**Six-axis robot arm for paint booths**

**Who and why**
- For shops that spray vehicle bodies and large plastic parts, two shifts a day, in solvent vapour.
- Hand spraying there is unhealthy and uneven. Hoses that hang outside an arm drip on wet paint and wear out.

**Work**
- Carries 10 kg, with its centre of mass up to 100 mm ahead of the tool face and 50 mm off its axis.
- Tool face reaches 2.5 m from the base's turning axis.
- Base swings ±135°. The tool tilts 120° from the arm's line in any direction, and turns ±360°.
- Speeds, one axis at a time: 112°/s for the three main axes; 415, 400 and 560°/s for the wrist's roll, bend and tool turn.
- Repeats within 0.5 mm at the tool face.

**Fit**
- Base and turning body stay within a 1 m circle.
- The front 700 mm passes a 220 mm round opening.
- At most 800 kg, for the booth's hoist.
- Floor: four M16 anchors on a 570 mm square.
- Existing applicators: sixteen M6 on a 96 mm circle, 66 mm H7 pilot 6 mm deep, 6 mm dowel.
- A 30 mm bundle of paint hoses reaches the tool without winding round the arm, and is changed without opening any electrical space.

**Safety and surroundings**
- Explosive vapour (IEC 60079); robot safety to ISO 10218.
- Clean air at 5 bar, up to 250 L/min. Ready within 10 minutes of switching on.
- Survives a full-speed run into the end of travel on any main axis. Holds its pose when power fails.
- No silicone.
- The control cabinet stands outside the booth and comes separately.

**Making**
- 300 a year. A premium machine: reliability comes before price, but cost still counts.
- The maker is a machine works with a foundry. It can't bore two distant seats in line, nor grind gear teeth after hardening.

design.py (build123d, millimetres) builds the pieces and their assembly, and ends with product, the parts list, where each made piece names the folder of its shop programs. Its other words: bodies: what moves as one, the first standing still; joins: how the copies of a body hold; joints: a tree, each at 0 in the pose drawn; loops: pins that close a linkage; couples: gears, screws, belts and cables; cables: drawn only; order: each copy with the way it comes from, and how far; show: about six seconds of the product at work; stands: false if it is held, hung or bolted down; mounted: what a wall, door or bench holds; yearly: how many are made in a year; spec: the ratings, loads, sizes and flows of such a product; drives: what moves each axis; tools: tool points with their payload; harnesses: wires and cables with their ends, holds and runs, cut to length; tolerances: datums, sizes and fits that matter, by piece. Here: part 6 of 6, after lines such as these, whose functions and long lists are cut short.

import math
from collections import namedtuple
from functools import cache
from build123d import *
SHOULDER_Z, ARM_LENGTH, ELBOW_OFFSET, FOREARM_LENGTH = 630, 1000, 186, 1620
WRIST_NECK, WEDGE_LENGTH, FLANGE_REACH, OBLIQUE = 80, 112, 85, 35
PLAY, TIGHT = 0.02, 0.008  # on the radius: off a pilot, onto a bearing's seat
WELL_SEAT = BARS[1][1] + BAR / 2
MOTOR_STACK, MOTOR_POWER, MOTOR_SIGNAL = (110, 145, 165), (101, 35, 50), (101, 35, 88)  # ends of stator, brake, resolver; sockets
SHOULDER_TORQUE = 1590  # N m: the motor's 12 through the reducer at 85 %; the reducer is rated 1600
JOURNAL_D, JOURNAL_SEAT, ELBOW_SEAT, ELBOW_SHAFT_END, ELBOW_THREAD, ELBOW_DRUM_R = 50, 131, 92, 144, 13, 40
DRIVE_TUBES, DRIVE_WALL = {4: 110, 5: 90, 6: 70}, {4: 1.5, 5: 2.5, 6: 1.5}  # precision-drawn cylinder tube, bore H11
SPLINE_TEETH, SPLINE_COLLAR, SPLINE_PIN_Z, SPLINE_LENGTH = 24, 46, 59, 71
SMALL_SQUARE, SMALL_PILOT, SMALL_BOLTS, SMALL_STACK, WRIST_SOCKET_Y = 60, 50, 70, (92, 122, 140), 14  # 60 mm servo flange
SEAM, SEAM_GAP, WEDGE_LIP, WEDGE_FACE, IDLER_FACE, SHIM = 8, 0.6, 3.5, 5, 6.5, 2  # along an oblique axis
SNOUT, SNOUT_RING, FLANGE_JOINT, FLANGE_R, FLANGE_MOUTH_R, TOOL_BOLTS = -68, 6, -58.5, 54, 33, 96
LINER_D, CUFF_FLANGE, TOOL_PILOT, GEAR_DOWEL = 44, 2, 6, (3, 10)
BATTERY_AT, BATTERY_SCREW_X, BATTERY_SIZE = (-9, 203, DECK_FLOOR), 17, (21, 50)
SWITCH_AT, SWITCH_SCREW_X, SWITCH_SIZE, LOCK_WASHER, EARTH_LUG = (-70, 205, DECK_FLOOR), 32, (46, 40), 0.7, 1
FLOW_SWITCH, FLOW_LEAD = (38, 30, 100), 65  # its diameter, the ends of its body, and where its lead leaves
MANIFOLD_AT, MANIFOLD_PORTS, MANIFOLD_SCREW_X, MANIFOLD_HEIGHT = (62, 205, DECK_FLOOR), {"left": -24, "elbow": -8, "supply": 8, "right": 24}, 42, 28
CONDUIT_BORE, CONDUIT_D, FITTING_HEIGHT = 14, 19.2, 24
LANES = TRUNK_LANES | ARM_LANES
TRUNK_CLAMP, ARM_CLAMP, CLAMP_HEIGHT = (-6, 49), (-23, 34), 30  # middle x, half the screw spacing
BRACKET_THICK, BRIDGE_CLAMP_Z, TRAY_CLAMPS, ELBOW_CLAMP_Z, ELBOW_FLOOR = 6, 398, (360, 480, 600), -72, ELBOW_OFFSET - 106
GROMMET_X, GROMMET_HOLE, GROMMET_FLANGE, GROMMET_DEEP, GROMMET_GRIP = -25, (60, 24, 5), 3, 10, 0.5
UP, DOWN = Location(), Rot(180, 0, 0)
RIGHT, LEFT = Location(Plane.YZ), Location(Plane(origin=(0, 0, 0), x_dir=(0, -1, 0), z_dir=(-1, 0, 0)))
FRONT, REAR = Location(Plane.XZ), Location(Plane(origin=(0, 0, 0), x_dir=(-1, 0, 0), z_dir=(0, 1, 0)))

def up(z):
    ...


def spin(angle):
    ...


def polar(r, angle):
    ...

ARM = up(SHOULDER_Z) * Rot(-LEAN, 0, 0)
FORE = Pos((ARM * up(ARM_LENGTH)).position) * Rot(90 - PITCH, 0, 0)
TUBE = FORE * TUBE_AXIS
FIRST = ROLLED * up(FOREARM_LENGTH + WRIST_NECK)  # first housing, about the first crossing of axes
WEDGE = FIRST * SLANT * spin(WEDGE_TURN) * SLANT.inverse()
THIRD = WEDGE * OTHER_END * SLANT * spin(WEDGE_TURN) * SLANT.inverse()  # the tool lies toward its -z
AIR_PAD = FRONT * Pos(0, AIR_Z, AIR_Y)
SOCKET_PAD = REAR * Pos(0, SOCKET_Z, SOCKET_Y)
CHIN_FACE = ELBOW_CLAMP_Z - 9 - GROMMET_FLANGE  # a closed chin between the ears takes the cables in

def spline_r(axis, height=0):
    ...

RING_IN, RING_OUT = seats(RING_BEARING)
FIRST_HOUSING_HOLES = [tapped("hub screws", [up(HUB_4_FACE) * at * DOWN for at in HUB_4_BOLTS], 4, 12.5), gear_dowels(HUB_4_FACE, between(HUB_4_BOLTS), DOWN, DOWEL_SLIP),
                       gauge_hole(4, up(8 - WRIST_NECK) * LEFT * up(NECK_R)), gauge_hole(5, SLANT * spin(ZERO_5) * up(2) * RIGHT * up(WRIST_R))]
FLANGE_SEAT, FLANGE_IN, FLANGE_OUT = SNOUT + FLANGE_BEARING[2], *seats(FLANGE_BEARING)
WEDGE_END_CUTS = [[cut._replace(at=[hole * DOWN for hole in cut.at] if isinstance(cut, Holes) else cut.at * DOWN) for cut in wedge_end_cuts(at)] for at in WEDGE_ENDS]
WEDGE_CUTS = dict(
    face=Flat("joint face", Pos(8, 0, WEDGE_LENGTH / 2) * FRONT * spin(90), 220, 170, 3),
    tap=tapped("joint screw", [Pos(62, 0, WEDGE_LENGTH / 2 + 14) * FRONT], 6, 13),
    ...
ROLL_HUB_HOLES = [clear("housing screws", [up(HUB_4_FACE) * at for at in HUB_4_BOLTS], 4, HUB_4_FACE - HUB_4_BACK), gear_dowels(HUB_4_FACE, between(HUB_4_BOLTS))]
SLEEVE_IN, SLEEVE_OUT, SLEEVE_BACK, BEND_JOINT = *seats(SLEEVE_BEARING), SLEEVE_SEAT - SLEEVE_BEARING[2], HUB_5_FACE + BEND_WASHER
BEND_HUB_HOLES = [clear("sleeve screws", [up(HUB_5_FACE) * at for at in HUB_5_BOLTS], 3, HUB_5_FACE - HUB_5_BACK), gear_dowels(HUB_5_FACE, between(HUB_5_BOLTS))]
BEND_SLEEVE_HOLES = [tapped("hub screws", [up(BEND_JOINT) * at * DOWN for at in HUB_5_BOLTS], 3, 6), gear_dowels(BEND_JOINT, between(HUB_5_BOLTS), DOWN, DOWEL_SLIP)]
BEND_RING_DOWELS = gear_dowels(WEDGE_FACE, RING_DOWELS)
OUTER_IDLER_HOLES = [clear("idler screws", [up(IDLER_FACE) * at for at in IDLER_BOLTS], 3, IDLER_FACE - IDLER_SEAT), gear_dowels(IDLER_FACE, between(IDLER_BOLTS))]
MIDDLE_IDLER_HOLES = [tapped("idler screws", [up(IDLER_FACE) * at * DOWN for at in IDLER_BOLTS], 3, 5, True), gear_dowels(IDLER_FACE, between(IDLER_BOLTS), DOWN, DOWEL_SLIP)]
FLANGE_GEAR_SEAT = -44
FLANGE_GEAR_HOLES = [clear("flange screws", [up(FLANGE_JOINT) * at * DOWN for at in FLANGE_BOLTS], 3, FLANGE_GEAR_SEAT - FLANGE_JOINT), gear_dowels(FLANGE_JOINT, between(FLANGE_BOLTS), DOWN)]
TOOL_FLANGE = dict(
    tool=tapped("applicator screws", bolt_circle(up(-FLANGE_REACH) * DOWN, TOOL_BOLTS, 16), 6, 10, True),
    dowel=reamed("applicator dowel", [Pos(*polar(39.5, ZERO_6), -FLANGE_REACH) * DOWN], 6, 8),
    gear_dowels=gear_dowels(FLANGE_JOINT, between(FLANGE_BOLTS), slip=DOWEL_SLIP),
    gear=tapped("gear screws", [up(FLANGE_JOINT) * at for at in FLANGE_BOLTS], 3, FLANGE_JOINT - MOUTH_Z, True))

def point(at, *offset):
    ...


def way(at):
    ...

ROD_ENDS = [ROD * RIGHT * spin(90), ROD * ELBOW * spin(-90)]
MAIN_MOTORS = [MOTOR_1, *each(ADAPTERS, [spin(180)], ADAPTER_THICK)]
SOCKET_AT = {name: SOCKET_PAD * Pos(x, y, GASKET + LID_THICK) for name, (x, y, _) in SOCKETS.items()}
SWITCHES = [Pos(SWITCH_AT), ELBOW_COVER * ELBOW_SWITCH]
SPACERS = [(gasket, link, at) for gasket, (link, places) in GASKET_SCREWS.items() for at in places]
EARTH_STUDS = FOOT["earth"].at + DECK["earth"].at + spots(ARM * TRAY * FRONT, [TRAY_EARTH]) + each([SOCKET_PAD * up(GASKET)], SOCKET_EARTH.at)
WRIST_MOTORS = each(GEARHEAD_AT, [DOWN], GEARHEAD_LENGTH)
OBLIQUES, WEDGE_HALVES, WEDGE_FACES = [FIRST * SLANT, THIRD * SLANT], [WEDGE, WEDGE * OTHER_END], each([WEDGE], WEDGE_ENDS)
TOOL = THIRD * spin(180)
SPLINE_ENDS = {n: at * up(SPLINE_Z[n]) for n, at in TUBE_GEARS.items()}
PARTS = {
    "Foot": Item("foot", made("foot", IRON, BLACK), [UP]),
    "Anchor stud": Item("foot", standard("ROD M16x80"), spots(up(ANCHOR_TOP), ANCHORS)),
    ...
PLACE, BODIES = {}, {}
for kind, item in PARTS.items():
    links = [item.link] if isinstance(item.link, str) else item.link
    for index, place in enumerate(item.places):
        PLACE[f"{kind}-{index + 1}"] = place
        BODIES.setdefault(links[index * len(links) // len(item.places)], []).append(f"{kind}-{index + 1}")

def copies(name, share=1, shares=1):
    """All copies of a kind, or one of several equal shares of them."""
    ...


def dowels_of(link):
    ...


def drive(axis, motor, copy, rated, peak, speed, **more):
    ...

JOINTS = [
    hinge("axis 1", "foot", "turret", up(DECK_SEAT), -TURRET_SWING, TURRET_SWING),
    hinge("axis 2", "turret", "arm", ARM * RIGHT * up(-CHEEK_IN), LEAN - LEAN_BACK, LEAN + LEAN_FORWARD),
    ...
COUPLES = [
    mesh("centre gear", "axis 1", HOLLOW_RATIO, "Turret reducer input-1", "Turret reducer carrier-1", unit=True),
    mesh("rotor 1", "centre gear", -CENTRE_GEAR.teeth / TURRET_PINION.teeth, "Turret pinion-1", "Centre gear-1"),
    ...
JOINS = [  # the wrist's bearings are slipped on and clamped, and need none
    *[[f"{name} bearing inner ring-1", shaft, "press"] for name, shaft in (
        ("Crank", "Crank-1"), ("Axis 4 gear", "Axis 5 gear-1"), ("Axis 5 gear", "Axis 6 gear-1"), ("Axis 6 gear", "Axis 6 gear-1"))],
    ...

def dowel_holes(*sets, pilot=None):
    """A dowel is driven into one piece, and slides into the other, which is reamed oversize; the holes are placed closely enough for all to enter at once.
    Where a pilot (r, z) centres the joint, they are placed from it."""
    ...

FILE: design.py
TOLERANCES = {
    "Roll hub": dowel_holes(ROLL_HUB_HOLES[1]), "First housing": dowel_holes(FIRST_HOUSING_HOLES[1]),
    "Bend hub": dowel_holes(BEND_HUB_HOLES[1], pilot=(SLEEVE_OUT - PLAY, SLEEVE_BACK - 1)), "Bend sleeve": dowel_holes(BEND_SLEEVE_HOLES[1], pilot=(SLEEVE_OUT, SLEEVE_BACK - 1)),
    "Bend ring": dowel_holes(BEND_RING_DOWELS),
    "Wedge half": dowel_holes(WEDGE_CUTS["dowel"], WEDGE_CUTS["dowel_way"], *[cuts[-1]._replace(at=[at for at in cuts[-1].at if at.position.Y > 0]) for cuts in WEDGE_END_CUTS]),
    "Outer idler": dowel_holes(OUTER_IDLER_HOLES[1], pilot=(RING_IN, IDLER_FACE - 0.8)), "Middle idler": dowel_holes(MIDDLE_IDLER_HOLES[1], pilot=(RING_IN + PLAY, IDLER_FACE - 0.8)),
    "Flange gear": dowel_holes(FLANGE_GEAR_HOLES[1], pilot=(FLANGE_IN + PLAY, FLANGE_JOINT - 0.8)), "Tool flange": dowel_holes(TOOL_FLANGE["gear_dowels"], pilot=(FLANGE_IN, FLANGE_JOINT - 0.8))}


# ================================================================ order of assembly
# The robot is built on a stand and anchored last. Every screw takes thread locker, which also seals through holes;
# milled joints that hold grease or purge air take liquid gasket.
def put(names, side=None, travel=0):
    """A step; the pieces come from the +z of a frame."""
    return {"put": [names] if isinstance(names, str) else names, **({"from": way(side), "travel": travel} if travel else {})}


def lead(names, *moves):
    """A step of several moves, (frame, travel), from the place outward."""
    return {**put(names), "path": [[round(travel * v, 3) for v in way(side)] for side, travel in moves]}


def drive_in(names, travel):
    """Screws, nuts or pins, each along its own axis."""
    steps = {}
    for name in names:
        steps.setdefault(tuple(round(v, 3) for v in way(PLACE[name])), put([], PLACE[name], travel))["put"].append(name)
    return list(steps.values())


def group(name, *steps):
    return {"group": name, "steps": list(steps)}


def rings(name, copy=1):
    return [f"{name} bearing inner ring-{copy}", f"{name} bearing outer ring-{copy}"]


def motor(size, copy):
    return [f"{size} {part}-{copy}" for part in ("stator", "rotor", "brake", "resolver")]


def reducer(name, copy):
    return [f"{name} reducer {part}-{copy}" for part in ("carrier", "case", "input")]


def clamp_steps(name, copy):
    return [*drive_in([f"{name}-{copy}"], 40), *drive_in([f"{name} screw-{2 * copy - k}" for k in (1, 0)], 40)]


def with_spacers(gasket):
    """A gasket, with its spacer rings pushed into its holes."""
    return group(gasket, put(gasket), *drive_in([f"Gasket spacer-{k}" for k, (owner, *_) in enumerate(SPACERS, 1) if owner == gasket], 10))


def buffer_steps(*numbers):
    return [*drive_in([f"Buffer-{k}" for k in numbers], 60), *drive_in([f"Buffer screw-{k}" for k in numbers], 170)]


def earth_steps(travel, *numbers):
    return [step for name in ("Earth lock washer", "Earth screw") for step in drive_in([f"{name}-{k}" for k in numbers], travel)]


def cheek_steps(k, name, side):
    return [group(name, put(f"{name}-1"), *drive_in([f"Purge nozzle-{k}"], 30), put(f"Warning plate-{k}", side, 30)), put(f"@{name}", side, 250)]


def dome_steps(k, name, side):
    return [group(name, put(f"{name}-1"), put(f"Dome gasket-{k}", side * DOWN, 30)), put(f"@{name}", side, 230)]


def doweled(name, link):
    """A piece of the wrist, with its four dowels driven in."""
    return group(name, put(name), *drive_in(dowels_of(link), 20))


def splined(n):
    return group(f"tube {n}", put(f"Axis {n} tube-1"), put(f"Axis {n} spline-1", AFT, 40), *drive_in(copies("Spline pin", n - 3, 3), 20))


def shoulder_steps(k, side):
    return [put(reducer("Shoulder", k)[:2], side, 150), *drive_in(copies("Carrier bolt", k, 2), 120), put(f"Motor adapter-{k}", side, 50), *drive_in(copies("Case bolt", k, 2), 80),
            *drive_in([f"Grease plug-{2 * k + n}" for n in (1, 2)], 20),
            group(f"motor {k + 1}", put(motor("Main", k + 1)), put(f"Shoulder reducer input-{k}", side * DOWN, 60), *drive_in([f"Input gear screw-{k}"], 50)),
            put(f"@motor {k + 1}", side, 110), *drive_in(copies("Main motor bolt", k + 1, 3), 200)]


def wedge_end_steps(k, ring):
    out = OBLIQUES[k - 1] * DOWN
    oblique, idler = copies("Oblique shims", k, 2), copies("Ring shims", k + 1, 3)
    return [put(f"Oblique seal-{k}", out, 40), put(f"Tie gear-{k}", out, 50),
            *[put(piece, out, 30) for piece in (oblique[1], rings("Oblique", k), oblique[0], f"Race shim-{k}", idler[1], rings("Idler", k), idler[0])],
            put(ring, out, 30), *drive_in(copies("Wedge ring screw", k, 2), 30), doweled(f"Outer idler-{k}", f"idler {k}"), put(f"@Outer idler-{k}", out, 30), *drive_in(copies("Idler screw", k, 2), 30)]


def wrist_drive_steps(n):
    k = n - 3
    return [group(f"gearhead {n}", put([f"Gearhead {part}-{k}" for part in ("case", "output", "sun")]), put(motor("Wrist", k), AFT, 50), *drive_in(copies("Wrist motor screw", k, 3), 160)),
            put(rings("Rear pinion", k), TUBE, 40), put(f"@gearhead {n}", AFT, 120), *drive_in(copies("Gearhead screw", k, 3), 110)]


def wrist_gear_steps(n):
    """A gear takes the bearings on its journals under the press, before it goes onto the plate."""
    pressed = [put(rings(f"Axis {k} gear"), side, 40) for k, side in {4: [], 5: [(4, TUBE)], 6: [(6, AFT), (5, TUBE)]}[n]]
    return [group(f"gear {n}", put(f"Axis {n} gear-1"), *pressed), put(f"@gear {n}", TUBE, 100)] if pressed else [put(f"Axis {n} gear-1", TUBE, 100)]


def wrist_pinion_steps(n):
    """A pinion takes its front bearing under the press, and then slides through the gears' teeth into its rear bearing."""
    return [group(f"pinion {n}", put(f"Axis {n} pinion-1"), put(rings("Front pinion", n - 3), TUBE, 40)), put(f"@pinion {n}", TUBE, 100)]


AFT, TIP = TUBE * DOWN, THIRD * DOWN
ORDER = [
    group("foot", put("Foot-1"), group("air block", put("Air block-1"), *drive_in(copies("Air coupling") + ["Hose fitting-1"], 15)),
          group("air gasket", put("Air gasket-1"), *drive_in(copies("Air gasket spacer"), 10)), put("@air gasket", AIR_PAD, 30), put("@air block", AIR_PAD, 60), *drive_in(copies("Air block screw"), 60),
          lead("Flow switch-1", (REAR, 45), (DOWN, 160)),
          group("sockets", put("Socket plate-1"), *drive_in(["Link socket-1", "Power socket-1", "Wrist power socket-1", "Flow socket-1", "Relief valve-1"], 30),
                *drive_in(["Link socket nut-1", *copies("Power socket nut"), "Flow socket nut-1", "Relief valve nut-1"], 30), *earth_steps(30, 6)),
          with_spacers("Socket gasket-1"), put("@Socket gasket-1", SOCKET_PAD, 30), put("@sockets", SOCKET_PAD, 50), *drive_in(copies("Socket plate screw"), 50),
          *clamp_steps("Trunk clamp", 1), *clamp_steps("Cable clamp", 1), *earth_steps(90, 1, 2), *drive_in([*copies("Turret buffer"), "Grease plug-1"], 30), put("Turret seal-1", UP, 80)),
    put("@foot"), group("turret reducer", put(reducer("Turret", 1)[:2]), put("Sleeve seal-1", DOWN, 30)), put("@turret reducer", UP, 130), *drive_in(copies("Foot bolt"), 160),
    group("centre gear", put("Turret reducer input-1"), put(rings("Centre", 1), DOWN, 30), put("Centre gear-1", UP, 50), *drive_in(copies("Centre gear screw"), 40), put(rings("Centre", 2), UP, 30)), put("@centre gear", UP, 60),
    group("deck", put("Deck-1"), *drive_in(copies("Cheek dowel") + copies("Large diamond pin", 1, 2), 30)),
    put("@deck", UP, 110), *drive_in(copies("Deck bolt"), 160), *drive_in(["Grease plug-2"], 30), put("Cable sleeve-1", UP, 230), *drive_in(copies("Cable sleeve screw"), 60), *earth_steps(60, 3, 4),
    group("motor 1", put(motor("Main", 1)), put("Turret pinion-1", DOWN, 60), *drive_in(["Turret pinion screw-1"], 90)), put("@motor 1", UP, 100), *drive_in(copies("Main motor bolt", 1, 3), 200),
    put(["Cable bridge-1", "Pressure switch-1", "Air manifold-1", "Backup battery-1"], UP, 200),
    *drive_in(copies("Cable bridge screw") + copies("Pressure switch screw", 1, 2) + copies("Battery screw") + copies("Manifold screw") + copies("Board spacer"), 200), *clamp_steps("Trunk clamp", 2),
    put("Measuring board-1", UP, 160), *drive_in(copies("Board screw"), 160),
    *cheek_steps(1, "Left cheek", LEFT), *cheek_steps(2, "Right cheek", RIGHT), *drive_in(copies("Cheek bolt"), 70),
    put("Cross bar-2", FRONT, 150), put("Cross bar-3", REAR, 200), *drive_in([f"Cross bar screw-{k}" for k in (2, 3, 5, 6)], 60), *drive_in(copies("Lifting eye"), 30),
    with_spacers("Well gasket-1"), lead("@Well gasket-1", (UP, 3), (REAR, 800)),
    group("rear well cover", put("Rear well cover-1"), put("Seam strap-1", DOWN, 20), *drive_in(copies("Seam strap screw")[::2], 20)), lead("@rear well cover", (UP, 10), (REAR, 450)),
    lead("Front well cover-1", (UP, 3), (FRONT, 450)), put(copies("Well cover screw") + copies("Seam strap screw")[1::2], UP, 22),
    put("Cable grommet-1", UP, 450), *buffer_steps(1, 2, 3, 4), put("Cross bar-1", FRONT, 150), *drive_in(["Cross bar screw-1", "Cross bar screw-4"], 60),
    group("rod", put("Parallel rod-1"), *[step for k, side in ((1, ARM * DOWN), (2, ARM)) for step in (
        group(f"rod end {k}", put([f"Rod end-{k}", f"Rod end ring-{k}"]), put(f"Rod end nut-{k}", side * DOWN, 50)), put(f"@rod end {k}", side, 40))]),
    group("crank", put("Crank-1"), *drive_in(["Grease plug-7"], 90), put("@rod", ARM, 90), put("Crank pin-1", LEFT, 90), *drive_in(["Crank set screw-1"], 30)),
    group("hub", put("Shoulder hub-1"), put("Hub cap-1", LEFT, 50), *[lead(f"Buffer-{k}", (LEFT, 70), (ARM * REAR, 300)) for k in (5, 6)], *drive_in(copies("Buffer screw", 3, 3), 190),
          lead("@crank", (LEFT, 66), (ARM * DOWN, 1300)), put(rings("Crank"), RIGHT, 60), *drive_in(["Arm dowel-1", "Large diamond pin-3"], 30)),
    put("@hub", UP, 500), *shoulder_steps(1, LEFT), *shoulder_steps(2, RIGHT),  # the right case is tightened last, with the hub hanging free on the left reducer
    put("Vertical arm-1", ARM, 900), lead("Cable tray-1", (ARM, 60), (RIGHT, 60), (ARM * FRONT, 320)), *[lead(copies(name), (ARM, 560), (ARM * FRONT, 320)) for name in ("Arm washer", "Arm bolt")],
    *[step for k in (2, 3, 4) for step in clamp_steps("Cable clamp", k)], *earth_steps(200, 5),
    group("elbow", put("Elbow housing-1"), *[put(pieces, side, 60) for k, side in ((1, LEFT), (2, RIGHT)) for pieces in (f"Inner elbow seal-{k}", rings("Elbow", k), f"Elbow seal-{k}")], lead("Cable grommet-2", (FORE, 25), (FORE * FRONT, 200)),
          *clamp_steps("Cable clamp", 5), put("Clevis spacer-1", RIGHT, 120), *drive_in(["Tube dowel-1", "Large diamond pin-4"], 30)),
    put("@elbow", ARM, 400), put("Cable drum-1", FORE, 400), put("Elbow shaft-1", LEFT, 320), *drive_in(copies("Elbow shaft screw") + ["Cable drum screw-1"], 30),
    put("Elbow sleeve-1", RIGHT, 70), *drive_in(copies("Elbow sleeve screw"), 30), put("Elbow locknut-1", RIGHT, 30), put("Clevis pin-1", RIGHT, 160), put("Clevis washer-1", LEFT, 160), *drive_in(["Clevis pin screw-1"], 180),
    group("idlers", put("Middle idler-1"), put("Middle idler-2", WEDGE, 60)),
    group("nose", put("Third housing-1"), *[put(piece, TIP, 30) for piece in ("Flange shims-2", rings("Flange"), "Flange shims-1", "Nose ring-1")], *drive_in(copies("Nose ring screw"), 30), put("Flange seal-1", TIP, 30),
          group("tool flange", put("Tool flange-1"), put("Flange seal track-1", THIRD, 30)), put("@tool flange", TIP, 30),
          doweled("Flange gear-1", "flange"), put("@Flange gear-1", THIRD, 130), *drive_in(copies("Flange gear screw"), 130), put("Liner cuff-2", TIP, 40), put("Liner bush-1", TIP, 30)),
    group("roll tube", doweled("Roll hub-1", "roll"), put("@Roll hub-1"), splined(4), put("@tube 4", AFT, 30), *drive_in(copies("Drive tube screw", 1, 3), 30)),
    group("wrist base", put("Wrist base-1"), put("Roll seal-1", TUBE, 20), put(rings("Roll"), AFT, 100)),
    group("gear case", put("Gear case-1"), put(rings("Gear case"), TUBE, 20), put("Bearing retainer-1", TUBE, 20), *drive_in(copies("Retainer screw"), 20),
          put(["Gear case dowel-1", "Small diamond pin-1"], AFT, 20), put(["Gear case dowel-2", "Small diamond pin-2"], TUBE, 20)),
    group("wrist drives", put("Motor plate-1"), put(["Purge nozzle-3", "Duct seal-1"], AFT, 20), *[step for n in (4, 5, 6) for step in wrist_drive_steps(n)], *[step for n in (6, 5, 4) for step in wrist_gear_steps(n)],
          *[step for n in (4, 5, 6) for step in wrist_pinion_steps(n)], put("@gear case", TUBE, 100)),
    group("bend sleeve", put("Bend sleeve-1"), put("Bend inner race-1", AFT, 60), put("Sleeve outer race-1", TUBE, 40)),
    group("roll sleeve", put("Roll sleeve-1"), put("Sleeve inner race-1", AFT, 110)),
    group("first housing", put("First housing-1"), put("Roll seal track-1", AFT, 20), put("Bend needle cage-1", AFT, 50), put("Needle race-1", AFT, 50),
          *[put(piece, TUBE, 250) for piece in ("@bend sleeve", "Sleeve needle cage-1", "@roll sleeve")]),
    group("horizontal arm", put("Wedge half-1"), put("@idlers", WEDGE * FRONT, 90), *drive_in(["Wedge dowel-1"], 90),
          group("wedge half", put("Wedge half-2"), *drive_in(["Wedge dowel-2"], 20)), put("@wedge half", WEDGE * FRONT, 90), *drive_in(copies("Wedge screw"), 100),
          doweled("Bend ring-1", "wedge"), *wedge_end_steps(1, "@Bend ring-1"), *wedge_end_steps(2, "Wedge ring-1"), put("@nose", OBLIQUES[1] * DOWN, 80), put("@first housing", OBLIQUES[0] * DOWN, 80), *drive_in([*copies("Tie gear screw"), "Wrist plug-1"], 60),
          *[put(piece, AFT, 150) for piece in ("Sleeve shims-1", rings("Sleeve"), "Bend washer-1", "Ring shims-2", rings("Bend"), "Ring shims-1")],
          doweled("Bend hub-1", "tube 5"), put("@Bend hub-1", AFT, 90), *drive_in(copies("Bend hub screw"), 90),
          put("Sleeve spacer-1", AFT, 90), put("Liner cuff-1", AFT, 30), splined(6), put("@tube 6", AFT, 80), *drive_in(copies("Drive tube screw", 3, 3), 70), splined(5), put("@tube 5", AFT, 1400), *drive_in(copies("Drive tube screw", 2, 3), 60),
          put("@wrist base", AFT, 1400), put("@roll tube", AFT, 1400), *drive_in(copies("Roll hub screw"), 1400),
          group("mounting flange", put("Mounting flange-1"), put(["Wrist dowel-1", "Small diamond pin-3"], AFT, 20)), put("@mounting flange", AFT, 1400),
          put("Horizontal tube-1", AFT, 1400), *[lead(bolt, (TUBE, 50), (PLACE[bolt] * RIGHT, 60)) for bolt in copies("Wrist bolt")],  # their axes pass 5 outside the wrist, for a straight driver
          put("@wrist drives", AFT, 120), *drive_in(copies("Gear case bolt"), 350), *drive_in(copies("Grease plug")[-2:], 30)),
    put("@horizontal arm", TUBE, 350), *drive_in(copies("Tube washer"), 60), *drive_in(copies("Tube bolt"), 60),
    group("duct", put("Duct mouth-1"), put("Hose duct-1", TUBE, 30)), put("@duct", AFT, 460), *drive_in(copies("Duct screw"), 30),
    group("elbow cover", put("Elbow cover-1"), *drive_in(["Pressure switch-2"], 20), *drive_in(copies("Pressure switch screw", 2, 2), 50)),
    with_spacers("Elbow gasket-1"), put("@Elbow gasket-1", LEFT, 40), put("@elbow cover", LEFT, 60), *drive_in(copies("Elbow cover screw"), 40),
    put("Side cover-1", LEFT, 40), put("Side cover-2", RIGHT, 40), put("Front cover-1", ARM * FRONT, 40), *drive_in(copies("Side cover screw") + copies("Front cover screw") + copies("Fork screw"), 30),
    put(copies("Hose guide"), ARM * REAR, 60), *drive_in(copies("Hose guide screw"), 60),
    *dome_steps(1, "Left dome", LEFT), *dome_steps(2, "Right dome", RIGHT), *drive_in(copies("Dome screw"), 240), *drive_in(copies("Rim screw"), 60),
    *[step for gasket in copies("End gasket") for step in (with_spacers(gasket), put(f"@{gasket}", PLACE[gasket], 170))],
    *drive_in(copies("End cover"), 170), *drive_in(copies("End cover screw"), 60), put("Apron-1", FRONT, 80), *drive_in(copies("Apron screw"), 60),
    with_spacers("Floor gasket-1"), put("@Floor gasket-1", DOWN, 30), put("Floor cover-1", DOWN, 30), *drive_in(copies("Floor cover screw"), 40),
    put(copies("Anchor stud"), DOWN, 100), put(copies("Anchor washer"), UP, 130), put(copies("Anchor nut"), UP, 130)]


# ================================================================ wiring
# The cabinet holds the fuses, the drives, the brake outputs, the purge valve and the stop chain; it is left out, and its cables end at the foot's four sockets.
#   Drives 1 to 3, 400 V, 5.5 A (17 A peak): first M40 socket, harness "Main power", 1.5 mm2. Their brakes, 24 V 0.9 A: the same harness.
#   Drives 4 to 6, 400 V, 1.6 A (5 A peak), and their brakes, 24 V 0.4 A: second M40 socket, harness "Wrist power", 0.5 mm2.
#   Between the turret and the elbow housing, "Wrist power" and "Wrist resolvers" each run in a gas-tight conduit that is full of purge air.
#   Logic, 24 V 0.1 A, and RS-485: M23 socket, cable "Link", to J1 of the measuring board, which makes 5 V and 3.3 V.
#   Backup, 3 V, 30 mA at most: the battery pack's own lead, to J7.
#   Resolvers and winding sensors: J2 to J4 (axes 1 to 3) and J5 (wrist). The pressure switches of turret (J6) and elbow housing (J5) are in series.
#   Sensors and switches go on through "Link" to the stop chain, which cuts the drives. No two headers of the board, and no two sockets of the foot, take the same plug.
#   Flow switch, 24 V 0.1 A: M12 socket. The cabinet keeps all power off until it has been made for six minutes, which is more than five changes of the 170 L.
#   Purge air, 200 L/min at 5 bar: supply port, hose "Purge supply", manifold, a hose to a nozzle at the top of each dome and at the far end of the elbow housing, a third of the flow each;
#   from there through the cheeks' ports and the two conduits into the turret, then cable sleeve, foot, flow switch, exhaust port. That takes 10 mbar; the relief valve opens at 15.
#   Earth: foot, socket plate, deck, vertical arm and every motor; the wrist motors earth the horizontal arm. The signal cables' screens are earthed through the board's four spacers.
#   Paint hoses come with the applicator, and none is fitted: three guides lead them up the rear of the vertical arm, the deck's rear has holes for one more, and their way goes on through the duct, the tube of axis 6 and the liner.
LINK_PAIRS = [[a, b, "SCREEN"] for a, b in (("+24V", "GND"), ("RS485_A", "RS485_B"), ("PURGE_A", "PURGE_B"), ("PTC0", "PTC6"))]
PURGE_NETS, ELBOW_PURGE_NETS, BATTERY_NETS = ["PURGE_A", "PURGE_MID"], ["PURGE_MID", "PURGE_B"], ["VBAT", "GND"]
UP_THE_ARM, U_TURN = ("well", "low", "middle", "high", "elbow", "chin"), ((70, -130), (104, -166), (140, -130))
GROMMETS = {"well": "Cable grommet-1", "chin": "Cable grommet-2"}
CORE_COLOURS = ["white", "brown", "green", "yellow", "grey", "pink", "blue", "red", "black"]  # the last is the screen's drain wire, sleeved
CONDUIT = f"grey conduit {CONDUIT_BORE}"


def resolver_nets(axis):
    return ["EXC_A" if axis < 4 else "EXC_B", "GND", *[f"{winding}{axis}_{end}" for winding in ("SIN", "COS") for end in "PN"], f"PTC{axis - 1}", f"PTC{axis}", "SCREEN"]


def plug(on, by, at, **more):
    return {"on": on, "by": by, "at": point(at), "out": way(at), "row": way(at * RIGHT), **more}


def on_board(ref):
    return {"board": "Measuring board-1", "ref": ref, "fitted_in_place": True}


def lane(name, *clamps):
    """The holds of one lane through the cable clamps and grommets."""
    pieces = {"foot": "Trunk clamp-1", "bridge": "Trunk clamp-2", "inlet": "Cable clamp-1", "low": "Cable clamp-2", "middle": "Cable clamp-3", "high": "Cable clamp-4", "elbow": "Cable clamp-5"}
    return {clamp: {"by": by, "at": point(PLACE[by], LANES[name][0] - (TRUNK_CLAMP if "Trunk" in by else ARM_CLAMP)[0], 0, CLAMP_HEIGHT / 2), "along": way(PLACE[by] * FRONT)} for clamp, by in pieces.items() if clamp in clamps} | {
        grommet: {"by": by, "at": point(PLACE[by], LANES[name][0] - GROMMET_X, 0, -GROMMET_DEEP / 2), "along": way(PLACE[by])} for grommet, by in GROMMETS.items() if grommet in clamps}


def through_turret(name, first, length, cover="braid"):
    """Up the sleeve of axis 1; 315 of it stand along the axis and take its swing, 475 degrees a metre. A slick braid keeps each bundle from chafing on the others."""
    x, side = LANES[name][0], 1 if first == "foot" else -1
    return {"via": [first, length, [0.8 * x, side * 45, 36], [0.7 * x, side * 6, 80], [0.7 * x, 0, 290], "bridge"], **({"cover": cover} if cover else {})}


def over_shoulder(name, length):
    x = LANES[name][0]
    return ["well", length, [x, 0, SHOULDER_Z - 110], [x, 14, SHOULDER_Z], point(ARM, x, 0, 180), "low"]


def up_the_arm(name, cover, shoulder_length, elbow_length):
    """Across axis 2 near its centre, up the tray, and with slack over the elbow's drum."""
    x, span = LANES[name][0], TRAY_CLAMPS[1] - TRAY_CLAMPS[0] + 0.5
    round_drum = [point(ARM * up(ARM_LENGTH), x, *polar(ELBOW_DRUM_R + 12, angle)) for angle in (200, 160, 120)]
    return [{"via": via, **({"cover": cover} if cover else {})} for via in (
        over_shoulder(name, shoulder_length), ["low", span, "middle", span, "high"],
        ["high", elbow_length, point(ARM, x, 70, 740), *round_drum, "elbow"], ["elbow", ELBOW_CLAMP_Z - CHIN_FACE + GROMMET_DEEP / 2, "chin"])]


def into_housing(name):
    return ["chin", 185, *[point(FORE, LANES[name][0], y, z) for y, z in U_TURN], "fan"]


def round_the_duct(side, *lengths):
    """From the breakout to the three wrist motors."""
    ways = [(-50 + 6 * side, 190, -60), (-25, 258 - side * WRIST_SOCKET_Y, -58)], [(25, 138, -62)], []
    return [{"via": ["fan", length, *[point(FORE, *at) for at in via], f"m{n}"], **({"cover": "grey braid"} if side > 0 else {})} for n, length, via in zip(DRIVE_TUBES, lengths, ways)]


def motor_wires(axis, first_pin, size, amps, brake_amps):
    wires = [*[(f"{phase}{axis}", "black", amps) for phase in "UVW"], ("PE", "green-yellow", 0), (f"BRAKE{axis}", "red", brake_amps), (f"BRAKE{axis}_0V", "blue", brake_amps)]
    return [[net, f"socket.{first_pin + k}", f"m{axis}.{k + 1}", f"{size} mm2 {colour} PTFE flex 600 V", current] for k, (net, colour, current) in enumerate(wires)]


def signal_cable(start, end, nets, first_pin=1):
    return {"kind": f"{len(nets)}x0.14 twisted pair screened robot cable", "d": 5.4, "from": start, "to": end,
            "cores": [[net, str(first_pin + k), str(k + 1), CORE_COLOURS[k], 0.1] for k, net in enumerate(nets)]}


def pair(start, end, nets, first_pin=1):
    """One screened pair; at 3.4 across it is good for 530 degrees a metre."""
    return {"kind": "2x0.14 twisted pair screened robot cable", "d": 3.4, "from": start, "to": end,
            "cores": [[net, str(first_pin + k), str(first_pin + k), colour, 0.1] for k, (net, colour) in enumerate(zip(nets, ("white", "brown", "black")))]}


def switch_lead(k):
    return plug(f"Pressure switch-{k}", "lead", SWITCHES[k - 1] * up(SWITCH_SIZE[1]))


def main_plug(axis, by, at):
    return plug(f"Main stator-{axis}", by, MAIN_MOTORS[axis - 1] * Pos(at) * REAR * spin(90), keyed="by the length of its branch")


def wrist_plugs(by, side):
    return {f"m{n}": plug(f"Wrist resolver-{n - 3}", by, WRIST_MOTORS[n - 4] * Pos(0, side * WRIST_SOCKET_Y, SMALL_STACK[2]), keyed="by its label and the length of its branch") for n in DRIVE_TUBES}


def inside_socket(name, on, by):
    return plug(on, by, SOCKET_AT[name] * DOWN * up(22), fitted_in_place=True, keyed="by its insert")


def earth(k, toward):
    return {"on": f"Earth screw-{k}", "by": "ring M6", "at": point(EARTH_STUDS[k - 1] * up(LOCK_WASHER)), "out": way(toward), "row": way(EARTH_STUDS[k - 1])}


def hose(name, start, end, runs, holds=None):
    return {"name": name, "after": "Tube bolt-1", "ends": {"in": start, "out": end}, "holds": holds or {}, "runs": runs, "cables": [{"kind": "black PU hose 6x4", "d": 6, "from": "in", "to": "out"}]}


def fitting(copy):
    return plug(copy, "fitting", PLACE[copy] * up(FITTING_HEIGHT))


def manifold(port):
    return plug("Air manifold-1", "fitting", Pos(MANIFOLD_AT) * Pos(MANIFOLD_PORTS[port], 0, MANIFOLD_HEIGHT))


def into_dome(side, length):
    """Over the board, through the cheek's port, and round the motor on the side away from its plugs."""
    return ["in", length, *[[side * x, y, z] for x, y, z in ((85, 130, 415), (135, 55, 420), (190, 30, 422), (250, side * 130, 480), (255, side * 170, 630), (260, 20 + side * 100, 770))], "out"]


def breakout(name):
    return {"fan": {"at": point(FORE, LANES[name][0], U_TURN[-1][0], -108), "along": way(FORE)}}


TO_THE_WELL = ["bridge", WELL_SEAT - BRIDGE_CLAMP_Z + 0.5, "well"]
HARNESSES = [
    {"name": "Main power", "after": "Tube bolt-1",
     "ends": {"socket": inside_socket("main power", "Power socket-1", "M40 20"), **{f"m{n}": main_plug(n, "Mega-Fit 2x3", MOTOR_POWER) for n in (1, 2, 3)}, "pe1": earth(1, REAR), "pe2": earth(3, RIGHT)},
     "holds": lane("main power", "foot", "bridge"),
     "runs": [{"via": ["socket", 140, "foot"], "cover": "braid"}, ["socket", 145, "pe1"], through_turret("main power", "foot", 505), ["bridge", 240, [5, -25, 430], [-20, -42, 370], [-45, -38, 305], "pe2"],
              {"via": ["bridge", 255, [45, 0, 440], [98, -35, 400], [101, -70, 350], "m1"], "cover": "braid"},
              {"via": ["bridge", 505, [-10, 28, 438], [-110, 30, 418], [-190, 25, 410], [-265, 70, 465], "m2"], "cover": "braid"},
              {"via": ["bridge", 495, [45, 18, 445], [120, 20, 422], [190, 15, 412], [265, -60, 475], "m3"], "cover": "braid"}],
     "wires": [*[wire for n in (1, 2, 3) for wire in motor_wires(n, 6 * n - 5, 1.5, 5.5, 0.9)], *[["PE", f"socket.{18 + k}", f"pe{k}.1", "2.5 mm2 green-yellow flex"] for k in (1, 2)]]},
    {"name": "Wrist power", "after": "Tube bolt-1",
     "ends": {"socket": inside_socket("wrist power", "Wrist power socket-1", "M40 20"), **wrist_plugs("Mini-Fit 2x3", 1)},
     "holds": {**lane("wrist power", "foot", "bridge", *UP_THE_ARM), **breakout("wrist power")},
     "runs": [{"via": ["socket", 145, "foot"], "cover": "braid"}, through_turret("wrist power", "foot", 490), TO_THE_WELL, *up_the_arm("wrist power", CONDUIT, 562, 615),
              {"via": into_housing("wrist power"), "cover": "grey braid"}, *round_the_duct(1, 215, 165, 150)],
     "wires": [wire for n in DRIVE_TUBES for wire in motor_wires(n, 6 * n - 23, 0.5, 1.6, 0.4)]},
    {"name": "Arm earth", "after": "Tube bolt-1", "ends": {"deck": earth(4, RIGHT), "arm": {**earth(5, RIGHT), "fitted_in_place": True}}, "holds": lane("earth", "well", "low"),
     "runs": [["deck", 215, [-60, -22, 340], [-35, -22, 410], "well"], over_shoulder("earth", 535), ["low", 125, point(ARM, -40, -22, 415), "arm"]], "wires": [["PE", "deck.1", "arm.1", "2.5 mm2 green-yellow flex"]]},
    {"name": "Wrist resolvers", "after": "Tube bolt-1",
     "ends": {"board": on_board("J5"), **wrist_plugs("Micro-Fit 2x5", -1), "switch": switch_lead(2)},
     "holds": {**lane("wrist signal", "bridge", *UP_THE_ARM), **breakout("wrist signal")},
     "runs": [["board", 120, [-42, 18, 332], "bridge"], TO_THE_WELL, *up_the_arm("wrist signal", CONDUIT, 545, 615), {"via": into_housing("wrist signal"), "cover": "grey braid"}, *round_the_duct(-1, 245, 195, 150),
              ["fan", 170, "switch"]],
     "wires": [[net, f"board.{28 + k}", f"switch.{k + 1}", "AWG26 blue flex", 0.1] for k, net in enumerate(ELBOW_PURGE_NETS)],
     "cables": [signal_cable("board", f"m{n}", resolver_nets(n), 9 * n - 35) for n in DRIVE_TUBES]},
    *[{"name": f"Resolver {n}", "after": "Tube bolt-1", "ends": {"board": on_board(f"J{n + 1}"), "motor": main_plug(n, "Micro-Fit 2x5", MOTOR_SIGNAL)},
       "runs": [["board", *via, "motor"]], "cables": [signal_cable("board", "motor", resolver_nets(n))]} for n, via in (
          (1, [270, [70, 72, 375], [115, 10, 384], [108, -60, 384]]), (2, [490, [-80, 105, 385], [-190, 42, 392], [-280, 85, 470]]), (3, [515, [85, 90, 385], [190, 25, 390], [285, -65, 470]]))],
    {"name": "Link", "after": "Tube bolt-1", "ends": {"socket": inside_socket("link", "Link socket-1", "M23 12"), "board": on_board("J1")}, "holds": lane("link", "foot", "bridge"),
     "runs": [{"via": ["socket", 170, "foot"], "cover": "braid"}, through_turret("link", "foot", 490), {"via": ["bridge", 260, [28, 60, 448], [29, 118, 385], "board"], "cover": "braid"}],
     "cables": [pair("socket", "board", nets, 3 * k + 1) for k, nets in enumerate(LINK_PAIRS)]},
    {"name": "Flow switch", "after": "Tube bolt-1", "holds": lane("earth", "inlet"),
     "ends": {"socket": inside_socket("flow", "Flow socket-1", "M12 4"), "switch": plug("Flow switch-1", "lead", Pos((PLACE["Flow switch-1"] * up(FLOW_LEAD)).position) * DOWN * up(FLOW_SWITCH[0] / 2))},
     "runs": [["switch", 190, "inlet", 500, [-90, -70, 25], [-120, 60, 20], [-112, 200, 50], "socket"]], "cables": [pair("switch", "socket", ["FLOW_A", "FLOW_B"])]},
    {"name": "Plate earth", "after": "Tube bolt-1", "ends": {"foot": earth(2, REAR), "plate": earth(6, RIGHT)}, "runs": [["foot", 290, "plate"]], "wires": [["PE", "foot.1", "plate.1", "2.5 mm2 green-yellow flex"]]},
    {"name": "Battery", "after": "Board screw-1", "ends": {"board": on_board("J7"), "pack": plug("Backup battery-1", "lead", Pos(BATTERY_AT) * up(BATTERY_SIZE[1]))},
     "runs": [["board", 75, "pack"]], "wires": [[net, f"board.{k + 1}", f"pack.{k + 1}", f"AWG26 {colour}", 0.03] for k, (net, colour) in enumerate(zip(BATTERY_NETS, ("red", "black")))]},
    {"name": "Purge switch", "after": "Board screw-1", "ends": {"board": on_board("J6"), "switch": switch_lead(1)},
     "runs": [["board", 80, "switch"]], "wires": [[net, f"board.{k + 1}", f"switch.{k + 1}", "AWG24 blue", 0.1] for k, net in enumerate(PURGE_NETS)]},
    hose("Purge supply", fitting("Hose fitting-1"), manifold("supply"), [["in", 215, "inlet"], through_turret("supply", "inlet", 490, None), ["bridge", 365, [40, 50, 450], [62, 170, 420], "out"]], lane("air", "inlet") | lane("supply", "bridge")),
    hose("Left dome purge", manifold("left"), fitting("Purge nozzle-1"), [into_dome(-1, 1065)]),
    hose("Right dome purge", manifold("right"), fitting("Purge nozzle-2"), [into_dome(1, 870)]),
    hose("Elbow purge", manifold("elbow"), fitting("Purge nozzle-3"), [["in", 320, [45, 160, 385], [0, 50, 405], "well"], *up_the_arm("air", None, 552, 600),
                                                                       ["chin", 475, *[point(FORE, LANES["air"][0], y, z) for y, z in (*U_TURN, (124, 50))], "out"]], lane("air", *UP_THE_ARM))]

product = {
    "name": "Six-axis paint robot",
    "yearly": 300,
    "pieces": {kind: item.what for kind, item in PARTS.items()},
    "bodies": BODIES,
    "joins": JOINS,
    "tolerances": TOLERANCES,
    "joints": JOINTS,
    "loops": [{"between": ["rod", "forearm"], "at": point(ROD_ENDS[1]), "axis": way(RIGHT)},
              *[{"between": [f"gear {n}", f"tube {n}"], "at": point(SPLINE_ENDS[n], spline_r(n), 0, SPLINE_TEETH / 2), "axis": way(TUBE)} for n in (5, 6)]],
    "couples": COUPLES,
    # Peaks are the controller's limits. The rod hands the horizontal arm's moment to drive 3, so drive 2 bears that much less than its joint.
    # The joints of axis 5 turn at 615 to tilt the tool at 400 when it stands at 120 degrees.
    "drives": [drive(1, "Main", 1, 1400, 4200, 112), drive(2, "Main", 2, SHOULDER_TORQUE, 4000, 112), drive(3, "Main", 3, 1500, 2400, 112, **{"with": "axis 2"}),
               drive(4, "Wrist", 1, 42, 126, 415), drive(5, "Wrist", 2, 56, 140, 615, **{"with": "axis 4"}), drive(6, "Wrist", 3, 35, 100, 560, **{"with": "axis 4"})],
    "tools": [{"on": "Tool flange-1", "at": point(TOOL * up(-FLANGE_REACH)), "payload_kg": 10}],
    "cables": [{"name": "wrist liner", "d": LINER_D, "finish": "black plastic",
                "through": [["tube 6", point(PLACE["Liner cuff-1"]), way(FIRST)], ["tube 6", point(FIRST * up(FLANGE_GEAR_SEAT)), way(FIRST)], ["wedge", point(WEDGE * up(WEDGE_LENGTH / 2)), way(WEDGE)],
                            ["flange", point(TOOL * up(FLANGE_GEAR_SEAT)), way(TIP)], ["flange", point(PLACE["Liner cuff-2"]), way(TIP)]]}],
    "harnesses": HARNESSES,
    "order": ORDER,
    "show": [{"move": {"axis 1": -40, "axis 2": 45, "axis 3": 35, "axis 4": 38, "axis 5": -5}, "seconds": 1.2},
             {"move": {"axis 1": 40, "axis 4": 80, "axis 5": -85, "axis 6": 90}, "seconds": 1.2},
             {"move": {"axis 2": 65, "axis 3": 42}, "seconds": 0.5},
             {"move": {"axis 1": -40, "axis 4": 38, "axis 5": -5, "axis 6": -90}, "seconds": 1.2},
             {"move": {"axis 2": 85, "axis 3": 52}, "seconds": 0.5},
             {"move": {"axis 1": 40, "axis 4": 80, "axis 5": -85, "axis 6": 90}, "seconds": 1.2},
             {"move": {f"axis {n}": 0 for n in range(1, 7)}, "seconds": 1.3}],
    "stands": False,
    "mounted": ["Foot-1", *copies("Anchor stud")],
    "spec": {"grams": 657500, "mates": [["Tool flange-1", f"PCD {TOOL_BOLTS}"]]}}
